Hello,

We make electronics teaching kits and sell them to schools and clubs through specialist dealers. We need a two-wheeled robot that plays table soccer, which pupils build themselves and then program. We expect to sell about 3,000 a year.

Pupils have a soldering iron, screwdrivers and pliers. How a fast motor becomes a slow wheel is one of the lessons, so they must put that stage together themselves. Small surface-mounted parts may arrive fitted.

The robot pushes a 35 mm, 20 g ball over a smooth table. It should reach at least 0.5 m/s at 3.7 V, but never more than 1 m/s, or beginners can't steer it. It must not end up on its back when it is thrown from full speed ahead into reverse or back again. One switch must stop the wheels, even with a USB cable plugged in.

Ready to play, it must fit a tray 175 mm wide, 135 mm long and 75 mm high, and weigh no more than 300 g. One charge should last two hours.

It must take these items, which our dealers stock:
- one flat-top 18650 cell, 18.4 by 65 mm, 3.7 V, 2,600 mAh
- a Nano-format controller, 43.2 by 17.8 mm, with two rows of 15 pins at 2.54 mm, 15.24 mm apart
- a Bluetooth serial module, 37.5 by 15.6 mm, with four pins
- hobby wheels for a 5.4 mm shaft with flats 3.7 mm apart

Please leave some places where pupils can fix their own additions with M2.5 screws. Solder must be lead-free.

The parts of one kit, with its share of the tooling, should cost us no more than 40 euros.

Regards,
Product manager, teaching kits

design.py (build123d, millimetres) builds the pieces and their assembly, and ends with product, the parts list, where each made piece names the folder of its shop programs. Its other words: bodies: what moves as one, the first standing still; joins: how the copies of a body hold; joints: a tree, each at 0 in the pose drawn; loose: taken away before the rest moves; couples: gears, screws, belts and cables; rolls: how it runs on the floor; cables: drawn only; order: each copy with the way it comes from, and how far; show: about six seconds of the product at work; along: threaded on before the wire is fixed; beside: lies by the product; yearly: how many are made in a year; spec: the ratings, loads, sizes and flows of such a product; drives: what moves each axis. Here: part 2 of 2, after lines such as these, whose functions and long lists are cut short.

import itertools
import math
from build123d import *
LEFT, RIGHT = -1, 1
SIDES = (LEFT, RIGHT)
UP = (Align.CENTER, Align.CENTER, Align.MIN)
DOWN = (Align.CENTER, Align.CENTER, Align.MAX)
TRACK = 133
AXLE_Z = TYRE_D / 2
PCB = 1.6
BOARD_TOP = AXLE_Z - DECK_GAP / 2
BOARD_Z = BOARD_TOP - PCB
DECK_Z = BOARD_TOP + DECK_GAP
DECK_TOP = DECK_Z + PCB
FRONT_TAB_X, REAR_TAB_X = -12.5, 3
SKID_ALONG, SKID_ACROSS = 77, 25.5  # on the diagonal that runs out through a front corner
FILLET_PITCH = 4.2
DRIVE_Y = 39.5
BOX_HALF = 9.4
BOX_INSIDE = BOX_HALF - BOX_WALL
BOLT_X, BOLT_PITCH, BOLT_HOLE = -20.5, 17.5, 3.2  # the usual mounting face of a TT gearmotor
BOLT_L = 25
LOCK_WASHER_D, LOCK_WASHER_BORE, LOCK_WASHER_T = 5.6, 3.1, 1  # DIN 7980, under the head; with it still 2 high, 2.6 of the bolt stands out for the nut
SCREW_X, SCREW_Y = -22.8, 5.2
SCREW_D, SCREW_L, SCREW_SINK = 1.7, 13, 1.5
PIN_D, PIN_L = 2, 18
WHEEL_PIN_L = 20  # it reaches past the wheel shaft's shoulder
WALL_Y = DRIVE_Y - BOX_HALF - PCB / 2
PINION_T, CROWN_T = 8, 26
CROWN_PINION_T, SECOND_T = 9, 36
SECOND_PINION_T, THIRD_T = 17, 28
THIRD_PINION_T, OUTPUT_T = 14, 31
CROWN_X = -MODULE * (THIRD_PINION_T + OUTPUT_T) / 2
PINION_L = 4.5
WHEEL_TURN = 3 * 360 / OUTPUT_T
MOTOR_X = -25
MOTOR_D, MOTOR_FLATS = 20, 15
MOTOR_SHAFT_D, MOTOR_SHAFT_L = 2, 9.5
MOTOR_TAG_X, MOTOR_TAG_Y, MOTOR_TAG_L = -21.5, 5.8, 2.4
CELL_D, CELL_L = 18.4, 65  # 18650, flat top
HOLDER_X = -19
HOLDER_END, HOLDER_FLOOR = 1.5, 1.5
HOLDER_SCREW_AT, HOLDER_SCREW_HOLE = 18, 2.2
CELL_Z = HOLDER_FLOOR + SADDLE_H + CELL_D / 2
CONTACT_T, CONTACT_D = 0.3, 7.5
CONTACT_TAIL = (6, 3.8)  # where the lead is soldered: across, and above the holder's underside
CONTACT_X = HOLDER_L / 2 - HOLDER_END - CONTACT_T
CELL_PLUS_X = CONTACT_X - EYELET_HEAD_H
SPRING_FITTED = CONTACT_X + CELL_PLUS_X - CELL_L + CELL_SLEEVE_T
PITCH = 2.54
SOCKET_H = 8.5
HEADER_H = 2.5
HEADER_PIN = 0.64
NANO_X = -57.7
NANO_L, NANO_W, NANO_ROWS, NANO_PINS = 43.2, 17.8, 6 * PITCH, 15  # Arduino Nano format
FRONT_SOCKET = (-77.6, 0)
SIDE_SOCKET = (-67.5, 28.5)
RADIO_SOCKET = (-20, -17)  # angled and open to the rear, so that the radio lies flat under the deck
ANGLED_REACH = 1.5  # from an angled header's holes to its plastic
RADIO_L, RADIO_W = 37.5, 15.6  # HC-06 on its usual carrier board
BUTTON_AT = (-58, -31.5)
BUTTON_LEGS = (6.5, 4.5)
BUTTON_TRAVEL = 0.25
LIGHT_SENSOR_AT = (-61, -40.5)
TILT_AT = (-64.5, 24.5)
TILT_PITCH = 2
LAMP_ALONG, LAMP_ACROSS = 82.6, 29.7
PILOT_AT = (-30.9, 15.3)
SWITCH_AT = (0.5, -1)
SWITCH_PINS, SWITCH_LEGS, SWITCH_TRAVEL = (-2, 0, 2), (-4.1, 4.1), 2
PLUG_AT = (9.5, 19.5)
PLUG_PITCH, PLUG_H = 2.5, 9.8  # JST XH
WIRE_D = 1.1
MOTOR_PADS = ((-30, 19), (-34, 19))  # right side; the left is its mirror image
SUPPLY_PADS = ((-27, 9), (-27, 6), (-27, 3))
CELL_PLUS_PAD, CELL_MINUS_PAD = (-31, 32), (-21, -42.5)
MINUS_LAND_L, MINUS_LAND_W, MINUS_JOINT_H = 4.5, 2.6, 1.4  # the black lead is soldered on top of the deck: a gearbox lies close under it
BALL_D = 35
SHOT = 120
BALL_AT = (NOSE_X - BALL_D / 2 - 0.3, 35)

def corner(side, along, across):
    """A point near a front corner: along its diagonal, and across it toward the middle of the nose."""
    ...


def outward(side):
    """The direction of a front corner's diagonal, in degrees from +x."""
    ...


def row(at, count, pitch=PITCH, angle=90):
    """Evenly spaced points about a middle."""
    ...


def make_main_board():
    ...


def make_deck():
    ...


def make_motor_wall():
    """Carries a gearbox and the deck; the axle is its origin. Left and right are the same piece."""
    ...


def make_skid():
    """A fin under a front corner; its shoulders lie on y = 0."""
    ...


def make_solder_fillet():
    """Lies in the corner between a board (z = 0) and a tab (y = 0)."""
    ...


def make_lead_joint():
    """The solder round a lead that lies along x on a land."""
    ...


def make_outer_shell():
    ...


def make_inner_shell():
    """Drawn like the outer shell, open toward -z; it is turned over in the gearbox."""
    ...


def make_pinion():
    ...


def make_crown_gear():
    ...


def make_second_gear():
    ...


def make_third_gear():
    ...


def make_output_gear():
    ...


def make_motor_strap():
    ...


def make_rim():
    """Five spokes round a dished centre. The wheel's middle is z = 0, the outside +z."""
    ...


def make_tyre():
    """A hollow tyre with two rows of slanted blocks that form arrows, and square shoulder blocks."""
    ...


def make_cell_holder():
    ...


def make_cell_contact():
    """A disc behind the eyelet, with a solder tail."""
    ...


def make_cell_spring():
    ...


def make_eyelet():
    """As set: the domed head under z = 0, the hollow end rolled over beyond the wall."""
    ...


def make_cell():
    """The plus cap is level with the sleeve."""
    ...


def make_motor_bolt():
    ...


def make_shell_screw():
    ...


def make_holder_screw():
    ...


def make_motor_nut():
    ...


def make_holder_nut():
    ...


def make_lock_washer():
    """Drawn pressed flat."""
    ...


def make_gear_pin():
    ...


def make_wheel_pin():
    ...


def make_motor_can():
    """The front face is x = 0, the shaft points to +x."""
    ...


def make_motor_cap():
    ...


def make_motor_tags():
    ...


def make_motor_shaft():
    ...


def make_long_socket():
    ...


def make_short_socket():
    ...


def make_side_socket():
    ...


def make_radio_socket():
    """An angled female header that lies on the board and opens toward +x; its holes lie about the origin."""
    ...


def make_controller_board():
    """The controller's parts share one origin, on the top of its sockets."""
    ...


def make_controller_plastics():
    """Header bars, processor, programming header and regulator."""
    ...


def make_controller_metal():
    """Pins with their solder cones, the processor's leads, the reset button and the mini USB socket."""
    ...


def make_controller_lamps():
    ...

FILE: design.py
def make_radio():
    """The origin is the mouth of its socket; its four angled pins run out along -x, under the carrier board."""
    on_edge = (Align.MIN, Align.CENTER, Align.MIN)
    with BuildPart() as radio:
        with Locations((0, 0, HEADER_H / 2)):
            Box(RADIO_L, RADIO_W, 1.2, align=on_edge)
            with Locations((RADIO_L - 28, 0, 1.2)):
                Box(27, 13, 1.8, align=on_edge)
        Box(HEADER_H, 4 * PITCH, HEADER_H, align=(Align.MIN, Align.CENTER, Align.CENTER))
        with Locations((HEADER_H + ANGLED_REACH, 0, -HEADER_PIN / 2)), GridLocations(0, PITCH, 1, 4):
            Box(HEADER_H + ANGLED_REACH + 6, HEADER_PIN, HEADER_PIN, align=(Align.MAX, Align.CENTER, Align.MIN))
            Box(HEADER_PIN, HEADER_PIN, 4, align=UP)
    return radio.part


def led_body(d, length):
    with BuildPart(mode=Mode.PRIVATE) as body:
        Cylinder(d / 2, length, align=UP)
        fillet(body.edges().group_by(Axis.Z)[-1], d / 2 - 0.05)
        Cylinder(d / 2 + 0.4, 1, align=UP)
    return body.part


def make_corner_lamp():
    """A 5 mm LED that points along +x, on leads bent down through the board at the origin."""
    height, reach = 3, 2.6
    with BuildPart() as lamp:
        with Locations(Location((reach, 0, height), (0, 90, 0))):
            add(led_body(5, 8.6))
        with GridLocations(0, PITCH, 1, 2), Locations((0, 0, height + 0.25)):
            Box(0.5, 0.5, height + 3, align=DOWN)
            Box(reach, 0.5, 0.5, align=(Align.MIN, Align.CENTER, Align.MAX))
    return lamp.part


def make_pilot_lamp():
    with BuildPart() as lamp:
        add(led_body(3, 5.2))
        with GridLocations(0, PITCH, 1, 2):
            Box(0.5, 0.5, PCB + 1, align=DOWN)
    return lamp.part


def make_light_sensor():
    """A phototransistor in the case of a 3 mm LED."""
    with BuildPart() as sensor:
        add(led_body(3, 5.2))
        with GridLocations(PITCH, 0, 2, 1):
            Box(0.5, 0.5, PCB + 1, align=DOWN)
    return sensor.part


def make_tilt_switch():
    """It stands on its full leads, beside the controller."""
    with BuildPart() as switch:
        with Locations((0, 0, 12)):
            Cylinder(2, 8.5, align=UP)
            fillet(switch.edges().group_by(Axis.Z)[-1], 0.6)
            with GridLocations(0, TILT_PITCH, 1, 2):
                Cylinder(0.25, 14.8, align=DOWN)
    return switch.part


def make_button_body():
    with BuildPart() as body:
        Box(6, 6, 3.1, align=UP)
        with Locations((0, 0, 1.2)), GridLocations(*BUTTON_LEGS, 2, 2):
            Box(0.6, 0.6, 4.2, align=DOWN)
        with Locations((0, 0, 3.1)):
            Cylinder(1.8, 0.9, align=DOWN, mode=Mode.SUBTRACT)
    return body.part


def make_button_cover():
    with BuildPart() as cover:
        with BuildSketch(Plane.XY.offset(3.1)):
            Rectangle(6, 6)
            Circle(1.8, mode=Mode.SUBTRACT)
        extrude(amount=0.4)
    return cover.part


def make_button():
    with BuildPart() as button:
        with Locations((0, 0, 2.2 + BUTTON_TRAVEL)):
            Cylinder(1.75, 2.8 - BUTTON_TRAVEL, align=UP)
        chamfer(button.edges().group_by(Axis.Z)[-1], 0.15)
    return button.part


def make_switch_body():
    with BuildPart() as body:
        Box(4.4, 8.6, 4.5, align=UP)
        with Locations((0, 0, 4.5)):
            Box(1.7, 2 + SWITCH_TRAVEL, 1, align=DOWN, mode=Mode.SUBTRACT)
        with Locations(*((0, y) for y in SWITCH_PINS)):
            Box(0.4, 0.6, 3.2, align=DOWN)
        with Locations(*((0, y) for y in SWITCH_LEGS)):
            Box(1.1, 0.3, 3, align=DOWN)
    return body.part


def make_switch_lever():
    with BuildPart() as lever:
        with Locations((0, -SWITCH_TRAVEL / 2, 3.55)):
            Box(1.5, 2, 4.95, align=UP)
    return lever.part


def make_supply_socket():
    """JST XH, three ways; the slot in its wall keys the plug."""
    with BuildPart() as socket:
        Box(5.75, 9.9, 7, align=UP)
        with Locations((0, 0, 2)):
            Box(4.1, 8.3, 5, align=UP, mode=Mode.SUBTRACT)
            with Locations((2.5, 0, 0)):
                Box(1, 4, 5, align=UP, mode=Mode.SUBTRACT)
        with GridLocations(0, PLUG_PITCH, 1, 3):
            Box(HEADER_PIN, HEADER_PIN, 3.4, align=DOWN)
    return socket.part


def make_supply_plug():
    with BuildPart() as plug:
        with Locations((0, 0, 2)):
            Box(4.12, 8.32, 5, align=UP)
            with Locations((2.3, 0, 0)):
                Box(0.6, 3.8, 5, align=UP)
        with Locations((0, 0, 7)):
            Box(5.7, 9.8, PLUG_H - 7, align=UP)
    return plug.part


def make_ball():
    """A table football with the seams of its 32 panels."""
    golden, r = (1 + math.sqrt(5)) / 2, BALL_D / 2
    tips = [Vector(*p[k:], *p[:k]) for p in ((0, i, j * golden) for i in SIDES for j in SIDES) for k in range(3)]
    near = lambda a, b: abs((a - b).length - 2) < 0.01
    panels = [[(2 * a + b) / 3 for b in tips if near(a, b)] for a in tips]
    panels += [[(2 * a + b) / 3 for a, b in itertools.permutations(three, 2)] for three in itertools.combinations(tips, 3) if all(near(a, b) for a, b in itertools.combinations(three, 2))]
    with BuildPart(mode=Mode.PRIVATE) as skin:
        for points in panels:
            middle = sum(points, Vector()) / len(points)
            points.sort(key=lambda p, first=points[0]: (first - middle).get_signed_angle(p - middle, middle))
            rim = [middle + (p - middle) * 0.95 for p in points]
            loft([Face(Wire.make_polygon([p * (f * r / middle.length) for p in rim])) for f in (0.8, 1.05)], ruled=True)
        Sphere(r, rotation=(11, 23, 0), mode=Mode.INTERSECT)
    with BuildPart() as ball:
        Sphere(r - 0.25, rotation=(11, 23, 0))
        add(skin.part)
    return ball.part


# ---------------------------------------------------------------- places

def drive(side):
    """From a gearbox's own frame to the robot's."""
    return Location((0, side * DRIVE_Y, AXLE_Z), (-side * 90, 0, 0))


def wheel(side):
    return drive(side) * Location((0, 0, TRACK / 2 - DRIVE_Y), WHEEL_TURN)


def on_board(at, angle=0, up=0):
    return Location((*at, BOARD_TOP + up), angle)


def on_deck(at):
    return Location((*at, DECK_TOP))


def under_deck(at):
    return Location((*at, DECK_Z), (180, 0, 0))


def upright(at, angle):
    """Stands a board on edge, its middle plane through the point."""
    return Location(at, angle) * Location((0, PCB / 2, 0), (90, 0, 0))


def fillets(at, angle=0, faces=(0, 180), under=False):
    """Two solder fillets on each face of a tab, on a board or under it."""
    return [Location(at, angle + turn) * Location((u * FILLET_PITCH / 2, PCB / 2, 0), (0, 180 * under, 0)) for turn in faces for u in SIDES]


def seams(side):
    """Where one side's tabs are soldered. Between the boards only a wall's inner face is free."""
    y, inner = side * WALL_Y, (90 + side * 90,)
    return {"skid": fillets((*corner(side, SKID_ALONG, SKID_ACROSS), BOARD_TOP), outward(side)),
            "on deck": fillets((REAR_TAB_X, y, DECK_TOP)),
            "under deck": fillets((FRONT_TAB_X, y, DECK_Z), faces=inner, under=True),
            "on board": fillets((REAR_TAB_X, y, BOARD_TOP), faces=inner),
            "under board": [place for x in (FRONT_TAB_X, REAR_TAB_X) for place in fillets((x, y, BOARD_Z), under=True)]}


HOLDER = Location((HOLDER_X, 0, DECK_TOP), 90)
MOTOR = Location((MOTOR_X, 0, 0))
NANO = on_board((NANO_X, 0), up=SOCKET_H)
CONTACTS = [HOLDER * Location((0, 0, 0), turn) * Plane.YZ.offset(CONTACT_X).location * Location((0, CELL_Z, 0)) for turn in (180, 0)]  # minus, plus
FILLETS = [(seam, s, place) for s in SIDES for seam, places in seams(s).items() for place in places]

if __name__ == "__main__":
    wall, skid, bead = make_motor_wall(), make_skid(), make_solder_fillet()
    inner, outer, pin, strap = make_inner_shell(), make_outer_shell(), make_gear_pin(), make_motor_strap()
    pinion, crown, second, third, output = make_pinion(), make_crown_gear(), make_second_gear(), make_third_gear(), make_output_gear()
    can, cap, tags, shaft = make_motor_can(), make_motor_cap(), make_motor_tags(), make_motor_shaft()
    screw, bolt, nut, rim, tyre = make_shell_screw(), make_motor_bolt(), make_motor_nut(), make_rim(), make_tyre()
    contact, eyelet, holder_screw, holder_nut = make_cell_contact(), make_eyelet(), make_holder_screw(), make_holder_nut()
    wheel_pin, washer = make_wheel_pin(), make_lock_washer()
    long_socket, lamp = make_long_socket(), make_corner_lamp()
    assembly = Compound(children=[
        Location((0, 0, BOARD_Z)) * make_main_board(),  # Main board-1
        Location((0, 0, DECK_Z)) * make_deck(),  # Deck-1
        *[upright((0, s * WALL_Y, AXLE_Z), 0) * wall for s in SIDES],  # Motor wall
        *[upright((*corner(s, SKID_ALONG, SKID_ACROSS), BOARD_Z), outward(s)) * skid for s in SIDES],  # Skid
        *[place * bead for _, _, place in FILLETS],  # Solder fillet
        on_deck(CELL_MINUS_PAD) * make_lead_joint(),  # Lead joint-1
        *[drive(s) * Rotation(180, 0, 0) * inner for s in SIDES],  # Inner shell
        *[drive(s) * outer for s in SIDES],  # Outer shell
        *[drive(s) * Location((CROWN_X, 0, -BOX_INSIDE)) * pin for s in SIDES],  # Gear pin
        *[drive(s) * Location((0, 0, -BOX_INSIDE)) * wheel_pin for s in SIDES],  # Wheel pin
        *[drive(s) * Location((MOTOR_X + MOTOR_SHAFT_L - PINION_L, 0, 0), (0, 90, 0)) * pinion for s in SIDES],  # Pinion
        *[drive(s) * Location((CROWN_X, 0, 0)) * crown for s in SIDES],  # Crown gear
        *[drive(s) * second for s in SIDES],  # Second gear
        *[drive(s) * Location((CROWN_X, 0, 0)) * third for s in SIDES],  # Third gear
        *[drive(s) * Rotation(0, 0, WHEEL_TURN) * output for s in SIDES],  # Output gear
        *[drive(s) * Location((SCREW_X, k * SCREW_Y, BOX_HALF - SCREW_SINK)) * screw for s in SIDES for k in SIDES],  # Shell screw
        *[drive(s) * MOTOR * can for s in SIDES],  # Motor can
        *[drive(s) * MOTOR * cap for s in SIDES],  # Motor cap
        *[drive(s) * MOTOR * tags for s in SIDES],  # Motor tags
        *[drive(s) * MOTOR * shaft for s in SIDES],  # Motor shaft
        *[drive(s) * strap for s in SIDES],  # Motor strap
        *[drive(s) * Location((BOLT_X, k * BOLT_PITCH / 2, -BOX_HALF - PCB - LOCK_WASHER_T), (180, 0, 0)) * bolt for s in SIDES for k in SIDES],  # Motor bolt
        *[drive(s) * Location((BOLT_X, k * BOLT_PITCH / 2, BOX_HALF)) * nut for s in SIDES for k in SIDES],  # Motor nut
        *[drive(s) * Location((BOLT_X, k * BOLT_PITCH / 2, -BOX_HALF - PCB - LOCK_WASHER_T)) * washer for s in SIDES for k in SIDES],  # Lock washer
        *[wheel(s) * rim for s in SIDES],  # Rim
        *[wheel(s) * tyre for s in SIDES],  # Tyre
        HOLDER * make_cell_holder(),  # Cell holder-1
        *[place * contact for place in CONTACTS],  # Cell contact
        *[place * eyelet for place in CONTACTS],  # Eyelet
        CONTACTS[0] * Location((0, 0, -SPRING_FITTED)) * make_cell_spring(),  # Cell spring-1
        HOLDER * Location((CELL_PLUS_X - CELL_L, 0, CELL_Z), (0, 90, 0)) * make_cell(),  # Cell-1
        *[HOLDER * Location((s * HOLDER_SCREW_AT, 0, HOLDER_FLOOR)) * holder_screw for s in SIDES],  # Holder screw
        *[under_deck((HOLDER_X, s * HOLDER_SCREW_AT)) * holder_nut for s in SIDES],  # Holder nut
        *[on_board((NANO_X + s * NANO_ROWS / 2, 0)) * long_socket for s in SIDES],  # Long socket
        on_board(FRONT_SOCKET) * make_short_socket(),  # Short socket-1
        on_board(RADIO_SOCKET) * make_radio_socket(),  # Radio socket-1
        on_board(SIDE_SOCKET, 90) * make_side_socket(),  # Side socket-1
        NANO * make_controller_board(),  # Controller board-1
        NANO * make_controller_plastics(),  # Controller plastics-1
        NANO * make_controller_metal(),  # Controller metal-1
        NANO * make_controller_lamps(),  # Controller lamps-1
        on_board(RADIO_SOCKET) * Location((ANGLED_REACH + SOCKET_H, 0, HEADER_H / 2)) * make_radio(),  # Radio-1
        *[on_board(corner(s, LAMP_ALONG, LAMP_ACROSS), outward(s)) * lamp for s in SIDES],  # Corner lamp
        under_deck(PILOT_AT) * make_pilot_lamp(),  # Pilot lamp-1
        on_board(LIGHT_SENSOR_AT) * make_light_sensor(),  # Light sensor-1
        on_board(TILT_AT) * make_tilt_switch(),  # Tilt switch-1
        on_board(BUTTON_AT) * make_button_body(),  # Button body-1
        on_board(BUTTON_AT) * make_button_cover(),  # Button cover-1
        on_board(BUTTON_AT) * make_button(),  # Button-1
        on_deck(SWITCH_AT) * make_switch_body(),  # Switch body-1
        on_deck(SWITCH_AT) * make_switch_lever(),  # Switch lever-1
        under_deck(PLUG_AT) * make_supply_socket(),  # Supply socket-1
        under_deck(PLUG_AT) * make_supply_plug(),  # Supply plug-1
        Location((*BALL_AT, BALL_D / 2)) * make_ball(),  # Ball-1
    ])


# ---------------------------------------------------------------- the product

NAME = {LEFT: "left", RIGHT: "right"}
NUMBER = {LEFT: 1, RIGHT: 2}
MOTOR_130 = "small brushed DC motor 130, 3 to 4.5 V, 7500 rpm and 1 A stalled at 3 V, knurled shaft"
CONTROLLER = "Arduino Nano v3 controller module, 5 V, with pin headers"
BUTTON = "push button B3F type with steel cover, 6 mm square, 12 V 50 mA"
SWITCH = "slide switch OS102011 type, changeover, 12 V 0.1 A"
FORWARD = [0, -1, 0]  # a wheel that turns about this drives toward the nose
RISE, SINK = [0, 0, 1], [0, 0, -1]


def made(folder, material, finish, **more):
    return {"folder": folder, "material": material, "finish": finish, **more}


def bought(name, material, finish, grams, **more):
    return {"bought": name, "material": material, "finish": finish, "grams": grams, **more}


def one(piece, side):
    return f"{piece}-{NUMBER[side]}"


def two(piece, side):
    return [f"{piece}-{2 * NUMBER[side] - 1}", f"{piece}-{2 * NUMBER[side]}"]


def beads(seam, sides=SIDES):
    return [f"Solder fillet-{n}" for n, (name, side, _) in enumerate(FILLETS, 1) if name == seam and side in sides]


def put(copies, way=None, travel=20, **more):
    return {"put": [copies] if isinstance(copies, str) else copies, **({"from": way, "travel": travel} if way else {}), **more}


def drive_bodies(s):
    return {f"{NAME[s]} wheel": [one("Output gear", s), one("Rim", s), one("Tyre", s)], f"{NAME[s]} third gear": [one("Third gear", s)],
            f"{NAME[s]} second gear": [one("Second gear", s)], f"{NAME[s]} crown gear": [one("Crown gear", s)], f"{NAME[s]} rotor": [one("Motor shaft", s), one("Pinion", s)]}


def drive_joints(s):
    hinges = (("wheel", 0, FORWARD), ("third gear", CROWN_X, FORWARD), ("second gear", 0, FORWARD), ("crown gear", CROWN_X, FORWARD), ("rotor", MOTOR_X, [1, 0, 0]))
    return [{"name": f"{NAME[s]} {body}", "type": "hinge", "on": "frame", "moves": f"{NAME[s]} {body}", "at": [x, s * DRIVE_Y, AXLE_Z], "axis": axis} for body, x, axis in hinges]


def drive_couples(s):
    meshes = (("third gear", "wheel", -OUTPUT_T / THIRD_PINION_T, "Third gear", "Output gear"), ("second gear", "third gear", -THIRD_T / SECOND_PINION_T, "Second gear", "Third gear"),
              ("crown gear", "second gear", -SECOND_T / CROWN_PINION_T, "Crown gear", "Second gear"), ("rotor", "crown gear", s * CROWN_T / PINION_T, "Pinion", "Crown gear"))
    return [{"follows": f"{NAME[s]} {fast}", "drive": f"{NAME[s]} {slow}", "ratio": ratio, "between": [one(a, s), one(b, s)]} for fast, slow, ratio, a, b in meshes]


def drive_joins(s):
    # The strap is stretched over its hooks and the tyre over its rim
    return [*([pin, one("Inner shell", s), "press"] for pin in (one("Gear pin", s), one("Wheel pin", s))), [one("Pinion", s), one("Motor shaft", s), "press"],
            [one("Motor strap", s), one("Outer shell", s), "snap"], [one("Motor strap", s), one("Inner shell", s), "snap"],
            [one("Rim", s), one("Output gear", s), "press"], [one("Tyre", s), one("Rim", s), "press"],
            [one("Motor wall", s), "Main board-1", "solder"], [one("Motor wall", s), "Deck-1", "solder"], [one("Skid", s), "Main board-1", "solder"],
            *([bead, other, "solder"] for bead in beads("skid", [s]) for other in (one("Skid", s), "Main board-1")),
            *([bead, other, "solder"] for bead in beads("on deck", [s]) + beads("under deck", [s]) for other in (one("Motor wall", s), "Deck-1")),
            *([bead, other, "solder"] for bead in beads("on board", [s]) + beads("under board", [s]) for other in (one("Motor wall", s), "Main board-1"))]


def drive_steps(s):
    out, inward, ahead = [0, s, 0], [0, -s, 0], [-1, 0, 0]
    # The nuts are held with their flats along the gearbox's edges while the bolts are driven; the boards then keep them from turning.
    # Gears, pins and the shaft's bore are greased before the outer shell goes on
    return [{"group": f"{NAME[s]} motor", "steps": [put([one(part, s) for part in ("Motor can", "Motor cap", "Motor tags", "Motor shaft")]), put(one("Pinion", s), [1, 0, 0], 8)]},
            {"group": f"{NAME[s]} drive", "steps": [
                put(one("Inner shell", s)), put([one("Gear pin", s), one("Wheel pin", s)], out), *(put(one(part, s), out) for part in ("Crown gear", "Second gear", "Third gear", "Output gear")),
                put(one("Outer shell", s), out, 25), put(two("Shell screw", s), out), put(f"@{NAME[s]} motor", ahead, 25), put(one("Motor strap", s), ahead, 30),
                put(one("Motor wall", s), inward), put(two("Lock washer", s), inward, 10), put(two("Motor bolt", s), inward, 30), put(two("Motor nut", s), out, 10)]},
            put(f"@{NAME[s]} drive", RISE, 30)]


def inner_seam_steps(s):
    """Soldered from the open rear."""
    return [{"put": beads("on board", [s]), "path": [[0, -s * 2, 4], [35, 0, 0]]}, {"put": beads("under deck", [s]), "path": [[0, -s * 2, -10], [50, 0, 0]]}]


def wire(colour, *points):
    return {"d": WIRE_D, "finish": f"{colour} pvc", "through": [["frame", list(at), list(way)] for at, way in points]}


def motor_wires(s):
    x, y = MOTOR_X + MOTOR_TAG_X, s * (DRIVE_Y - MOTOR_FLATS / 2 - MOTOR_TAG_L)
    (x1, y1), (x2, y2) = MOTOR_PADS
    return [wire("green", ((x, y, AXLE_Z + MOTOR_TAG_Y), (0, -s, 0)), ((x + 2, y - s * 5, AXLE_Z + 1), (0.7, 0, -1)), ((x1 - 6.5, s * (y1 + 5), BOARD_TOP + 7), (1, -s * 0.3, -0.3)), ((x1, s * y1, BOARD_TOP), SINK)),
            wire("green", ((x, y, AXLE_Z - MOTOR_TAG_Y), (0, -s, 0)), ((x + 5, s * (y2 + 2.5), BOARD_TOP + 5), (1, -s * 0.6, -0.1)), ((x2, s * y2, BOARD_TOP), SINK))]


def supply_wires():
    plug_z = DECK_Z - PLUG_H
    return [wire(colour, ((*pad, BOARD_TOP), RISE), ((pad[0] + 5, pad[1], BOARD_TOP + 4.5), (1, 0, 0)), ((pin[0] - 12, pin[1] - 4, BOARD_TOP + 5), (1, 0.5, 0.1)), ((*pin, plug_z), RISE))
            for colour, pad, pin in zip(("white", "black", "red"), SUPPLY_PADS, row(PLUG_AT, 3, PLUG_PITCH)[::-1])]


def cell_wires():
    end, z = CONTACT_X + CONTACT_T, DECK_TOP + CONTACT_TAIL[1]
    plus, minus = HOLDER_X - CONTACT_TAIL[0], HOLDER_X + CONTACT_TAIL[0]
    return [wire("red", ((plus, end, z), (0, 1, 0)), ((plus, end + 2.5, z), (0, 1, 0)), ((plus - 4, end + 6.5, z), (-1, 0, 0)), ((plus - 8, end + 1.5, z + 0.4), (0, -1, 0.05)), ((*CELL_PLUS_PAD, DECK_TOP), SINK)),
            wire("black", ((minus, -end, z), (0, -1, 0)), ((minus, -end - 2.3, z), (0, -1, 0)), ((minus - 3.6, CELL_MINUS_PAD[1], z - 2.2), (-1, 0, -0.6)),
                 ((CELL_MINUS_PAD[0] + MINUS_LAND_L / 2, CELL_MINUS_PAD[1], DECK_TOP + WIRE_D / 2 + 0.1), (-1, 0, -0.1)))]


ON_MAIN_BOARD = ["Long socket-1", "Long socket-2", "Short socket-1", "Radio socket-1", "Side socket-1", "Corner lamp-1", "Corner lamp-2", "Light sensor-1", "Tilt switch-1"]
BLUE = "#1b2c78 plastic"  # solder mask
GREY = "#a9b1a6 plastic"

product = {
    "name": "Two-wheeled soccer robot kit",
    "yearly": 3000,
    "pieces": {
        "Main board": made("main_board", "FR4", BLUE),
        "Deck": made("deck", "FR4", BLUE),
        "Motor wall": made("motor_wall", "FR4", BLUE),
        "Skid": made("skid", "FR4", BLUE),
        "Inner shell": made("inner_shell", "ABS", GREY),
        "Outer shell": made("outer_shell", "ABS", GREY),
        "Pinion": made("pinion", "acetal (POM)", "white plastic"),
        "Crown gear": made("crown_gear", "PA6", "white plastic"),
        "Second gear": made("second_gear", "acetal (POM)", "white plastic"),
        "Third gear": made("third_gear", "PA6", "white plastic"),
        "Output gear": made("output_gear", "acetal (POM)", "white plastic"),
        "Motor strap": made("motor_strap", "TPU", "#c5cdc6 plastic", flexible=True),
        "Rim": made("rim", "ABS", "#aab0b6 plastic"),
        "Tyre": made("tyre", "rubber NR", "black rubber"),
        "Cell holder": made("cell_holder", "PP", "black plastic"),
        "Cell contact": made("cell_contact", "brass C260", "nickel"),
        "Cell spring": made("cell_spring", "spring steel", "nickel"),
        "Gear pin": {"bought": f"ISO2338 {PIN_D}x{PIN_L}"},
        "Wheel pin": bought(f"hardened dowel pin {PIN_D} m6 x {WHEEL_PIN_L}, steel, ISO 8734", "steel", "steel", 0.49),
        "Shell screw": {"bought": f"TAPPING {SCREW_D}x{SCREW_L}"},
        "Motor bolt": {"bought": f"ISO7045 M3x{BOLT_L}"},
        "Motor nut": {"bought": "ISO4032 M3"},
        "Lock washer": bought("spring lock washer DIN 7980 M3, 3.1 x 5.6 x 1", "spring steel", "zinc steel", 0.13),
        "Holder screw": {"bought": "ISO7045 M2x6"},
        "Holder nut": {"bought": "ISO10511 M2"},
        "Eyelet": bought("brass contact rivet 2.5 x 3.5, semi-tubular, oval head 4.5", "brass", "brass", 0.16, set=True),
        "Solder fillet": bought("solder Sn99.3Cu0.7", "tin", "tin", 0.03),
        "Lead joint": bought("solder Sn99.3Cu0.7, on a lead", "tin", "tin", 0.08),
        "Motor can": bought(MOTOR_130, "steel", "zinc steel", 14.5),
        "Motor cap": bought(MOTOR_130, "PA6", "black plastic", 1.2),
        "Motor tags": bought(MOTOR_130, "brass", "brass", 0.02),
        "Motor shaft": bought(MOTOR_130, "steel", "steel", 0.9),
        "Cell": bought("lithium-ion cell 18650, flat top, 3.7 V, 2600 mAh, 5 A", "steel", "#a583cf plastic", 45),
        "Long socket": bought("pin header, female 1x15, 2.54 mm pitch, 8.5 mm high", "PBT", "black plastic", 0.7),
        "Short socket": bought("pin header, female 1x4, 2.54 mm pitch, 8.5 mm high", "PBT", "black plastic", 0.2),
        "Side socket": bought("pin header, female 1x3, 2.54 mm pitch, 8.5 mm high", "PBT", "black plastic", 0.15),
        "Radio socket": bought("pin header, female 1x4, 2.54 mm pitch, right-angle", "PBT", "black plastic", 0.25),
        "Controller board": bought(CONTROLLER, "FR4", "#31459a plastic", 2.6),
        "Controller plastics": bought(CONTROLLER, "PBT", "black plastic", 1.2),
        "Controller metal": bought(CONTROLLER, "brass", "tin", 3),
        "Controller lamps": bought(CONTROLLER, "epoxy", "#ff3a22 plastic", 0.02),
        "Radio": bought("Bluetooth serial module HC-06, 5 V 40 mA, four right-angle pins under its board", "FR4", "#31459a plastic", 3.2),
        "Corner lamp": bought("LED 5 mm, white, water clear, 20 mA", "epoxy", "clear", 0.3),
        "Pilot lamp": bought("LED 3 mm, amber, 20 mA", "epoxy", "#ffb020 plastic", 0.12),
        "Light sensor": bought("phototransistor for visible light, TEPT4400 type, 3 mm", "epoxy", "clear", 0.12),
        "Tilt switch": bought("rolling-ball tilt switch 4 x 8.5, 12 V 20 mA", "brass", "brass", 0.5),
        "Button body": bought(BUTTON, "PA6", "black plastic", 0.17),
        "Button cover": bought(BUTTON, "steel", "steel", 0.08),
        "Button": bought(BUTTON, "acetal", "black plastic", 0.03),
        "Switch body": bought(SWITCH, "zinc steel", "zinc steel", 0.37),
        "Switch lever": bought(SWITCH, "acetal", "black plastic", 0.04),
        "Supply socket": bought("JST XH socket B3B-XH-A, 3 ways, 3 A", "PA6", "white plastic", 0.35),
        "Supply plug": bought("JST XH plug XHP-3 with crimped leads, 3 A", "PA6", "white plastic", 0.35),
        "Ball": bought("table football, 35 mm", "ABS", "#e4e2d2 plastic", 20, prop=True),
    },
    "bodies": {"frame": [], **drive_bodies(LEFT), **drive_bodies(RIGHT), "button": ["Button-1"], "main switch": ["Switch lever-1"], "ball": ["Ball-1"]},
    "joins": [
        *drive_joins(LEFT), *drive_joins(RIGHT),
        *([part, "Main board-1", "solder"] for part in (*ON_MAIN_BOARD, "Button body-1")),
        *([part, "Deck-1", "solder"] for part in ("Pilot lamp-1", "Switch body-1", "Supply socket-1", "Lead joint-1")),
        *([f"Eyelet-{n}", other, "stake"] for n in (1, 2) for other in ("Cell holder-1", f"Cell contact-{n}")),
        ["Cell spring-1", "Cell contact-1", "solder"], ["Cell-1", "Cell holder-1", "snap"],
        # Controller, radio and plug are held by their sockets' contact springs and pull out by hand
        ["Controller metal-1", "Long socket-1", "press"], ["Controller metal-1", "Long socket-2", "press"],
        ["Controller lamps-1", "Controller board-1", "solder"], ["Radio-1", "Radio socket-1", "press"], ["Supply plug-1", "Supply socket-1", "press"],
    ],
    "joints": [
        *drive_joints(LEFT), *drive_joints(RIGHT),
        {"name": "button", "type": "slide", "on": "frame", "moves": "button", "at": [*BUTTON_AT, BOARD_TOP + 5], "axis": SINK, "range": [0, BUTTON_TRAVEL]},
        {"name": "main switch", "type": "slide", "on": "frame", "moves": "main switch", "at": [*SWITCH_AT, DECK_TOP + 4], "axis": [0, 1, 0], "range": [0, SWITCH_TRAVEL]},
        {"name": "ball", "type": "slide", "on": "frame", "moves": "ball", "at": [*BALL_AT, BALL_D / 2], "axis": [-1, 0, 0], "range": [0, SHOT], "loose": True},
    ],
    "couples": [*drive_couples(LEFT), *drive_couples(RIGHT)],
    # The motors are wound for one cell: 3 ohm, 3.44 mN m an ampere, 0.1 A idle. Bridge, shunt, fuse and the shared supply add 1.3 ohm.
    # A full cell gives 0.98 A and 3 mN m stalled and 10400 rpm free; 47.4 to 1 at 57% make that 0.08 N m and 220 rpm (0.07 N m and 190 rpm at 3.7 V).
    # The rated torque takes 0.32 A, which a motor's fuse holds. More than 0.04 N m from both wheels together lifts the nose; after 3 degrees the heels meet the floor.
    "drives": [{"joint": f"{NAME[s]} wheel", "by": [one("Motor can", s), one("Motor shaft", s)], "rated": 0.02, "peak": 0.08, "speed": 1250, "brake": False} for s in SIDES],
    "rolls": {"along": [-1, 0, 0], "wheels": [[f"{NAME[s]} wheel", one("Tyre", s)] for s in SIDES]},
    "beside": ["Ball-1"],
    # Rails
    #   Cell, 3.0 to 4.2 V, 2.6 A at most: red and black leads from the holder to the deck; resettable fuse that holds 3 A, two MOSFETs that block a reversed cell,
    #     DW01A protection that trips at 4.5 to 7 A, TP4056 charger with thermistor.
    #   Motor rail, the switched cell voltage, 2.2 A at most: the main switch works two 4 A MOSFETs; red and black leads of the plugged cable (3 A) to the main board.
    #     The switch is the stop, with or without USB, and the pilot lamp shows this rail. Braking motors feed back into the cell. A divider brings half of it to A7.
    #   Logic rail, 5.1 V, 0.15 A of 0.5 A: MT3608 converter on the deck, which works down to 2 V; white lead. Its diode keeps the controller's USB off the motor rail.
    #     A resettable fuse behind it (holds 0.5 A, trips at 1) cuts off a short at the sockets or test holes.
    # Loads
    #   Left and right motor, 1 A each stalled: a bridge of four 4 A MOSFETs each (inputs D10, D9 and D5, D6, pulled down), whose gates go on slowly and off at once; two green leads each.
    #     A 0.56 ohm shunt and a transistor limit each to 1.1 A when it is reversed; a resettable fuse before each bridge (holds 0.35 A, trips at 0.7) cuts a jammed motor off.
    #   There are no brakes or encoders; the bridge stops a motor by shorting it.
    #   Controller, 30 mA. Radio, 40 mA: sends to A2 directly and listens to A3 through a divider, so D0 and D1 stay free for USB.
    #   Corner lamps, 27 mA: transistor on D11. Floor sensors, 20 mA: A0, A6. Button: D12. Light sensor, a phototransistor with a load resistor: A1. Tilt switch: D2.
    #   Front socket for an HC-SR04 that looks ahead, 15 mA: D4, D8. Side socket for a spare sensor, 20 mA: D3. All by tracks.
    "cables": [*motor_wires(LEFT), *motor_wires(RIGHT), *supply_wires(), *cell_wires()],
    "order": [
        put("Main board-1"),
        put(ON_MAIN_BOARD, RISE), put(["Button body-1", "Button cover-1", "Button-1"], RISE),
        put(["Skid-1", "Skid-2"], SINK), put(beads("skid"), RISE),
        # The drives stand loose on their walls and ribs; the deck squares them, and only then is any wall soldered.
        *drive_steps(LEFT), *drive_steps(RIGHT),
        {"group": "deck", "steps": [put("Deck-1"), put(["Switch body-1", "Switch lever-1"], RISE), put(["Pilot lamp-1", "Supply socket-1"], SINK)]},
        put("@deck", RISE, 30), put(beads("on deck"), RISE), *inner_seam_steps(LEFT), *inner_seam_steps(RIGHT), put(beads("under board"), SINK),
        {"group": "minus contact", "steps": [put("Cell contact-1"), put("Cell spring-1", [0, 1, 0], 10)]},  # spring and leads are soldered on before the contacts meet the plastic
        {"group": "holder", "steps": [  # riveted before delivery
            put("Cell holder-1"), put("@minus contact", [0, 1, 0], 10), put("Eyelet-1", [0, 1, 0], 12), put("Cell contact-2", [0, -1, 0], 10), put("Eyelet-2", [0, -1, 0], 10)]},
        put("@holder", RISE), put(["Holder screw-1", "Holder screw-2"], RISE, 25), {"put": ["Holder nut-1", "Holder nut-2"], "path": [[0, 0, -7], [-25, 0, 0]]}, put("Lead joint-1", RISE),
        {"put": ["Supply plug-1"], "path": [[0, 0, -6], [25, 0, 0]]}, put("Radio-1", [1, 0, 0], 50),
        put([f"Controller {part}-1" for part in ("board", "plastics", "metal", "lamps")], RISE),
        *(step for s in SIDES for step in ({"group": f"{NAME[s]} wheel", "steps": [put(one("Rim", s)), put(one("Tyre", s), [0, s, 0], 30)]}, put(f"@{NAME[s]} wheel", [0, s, 0]))),
        put("Cell-1", RISE, 25),
        put("Ball-1", RISE, 40),
    ],
    "show": [
        {"move": {"button": BUTTON_TRAVEL}, "seconds": 0.3}, {"move": {"button": 0}, "light": True, "seconds": 0.3},
        {"move": {"roll": 140}, "seconds": 1.8},
        {"move": {"roll": 80, "ball": 60}, "seconds": 1},
        {"move": {"roll": 140, "ball": 0}, "seconds": 0.5},
        {"move": {"roll": 220, "ball": SHOT}, "seconds": 1.2},
        {"light": False, "seconds": 0.6},
    ],
    "spec": {
        "grams": 260,
        "volts": 3.7,
    },
}
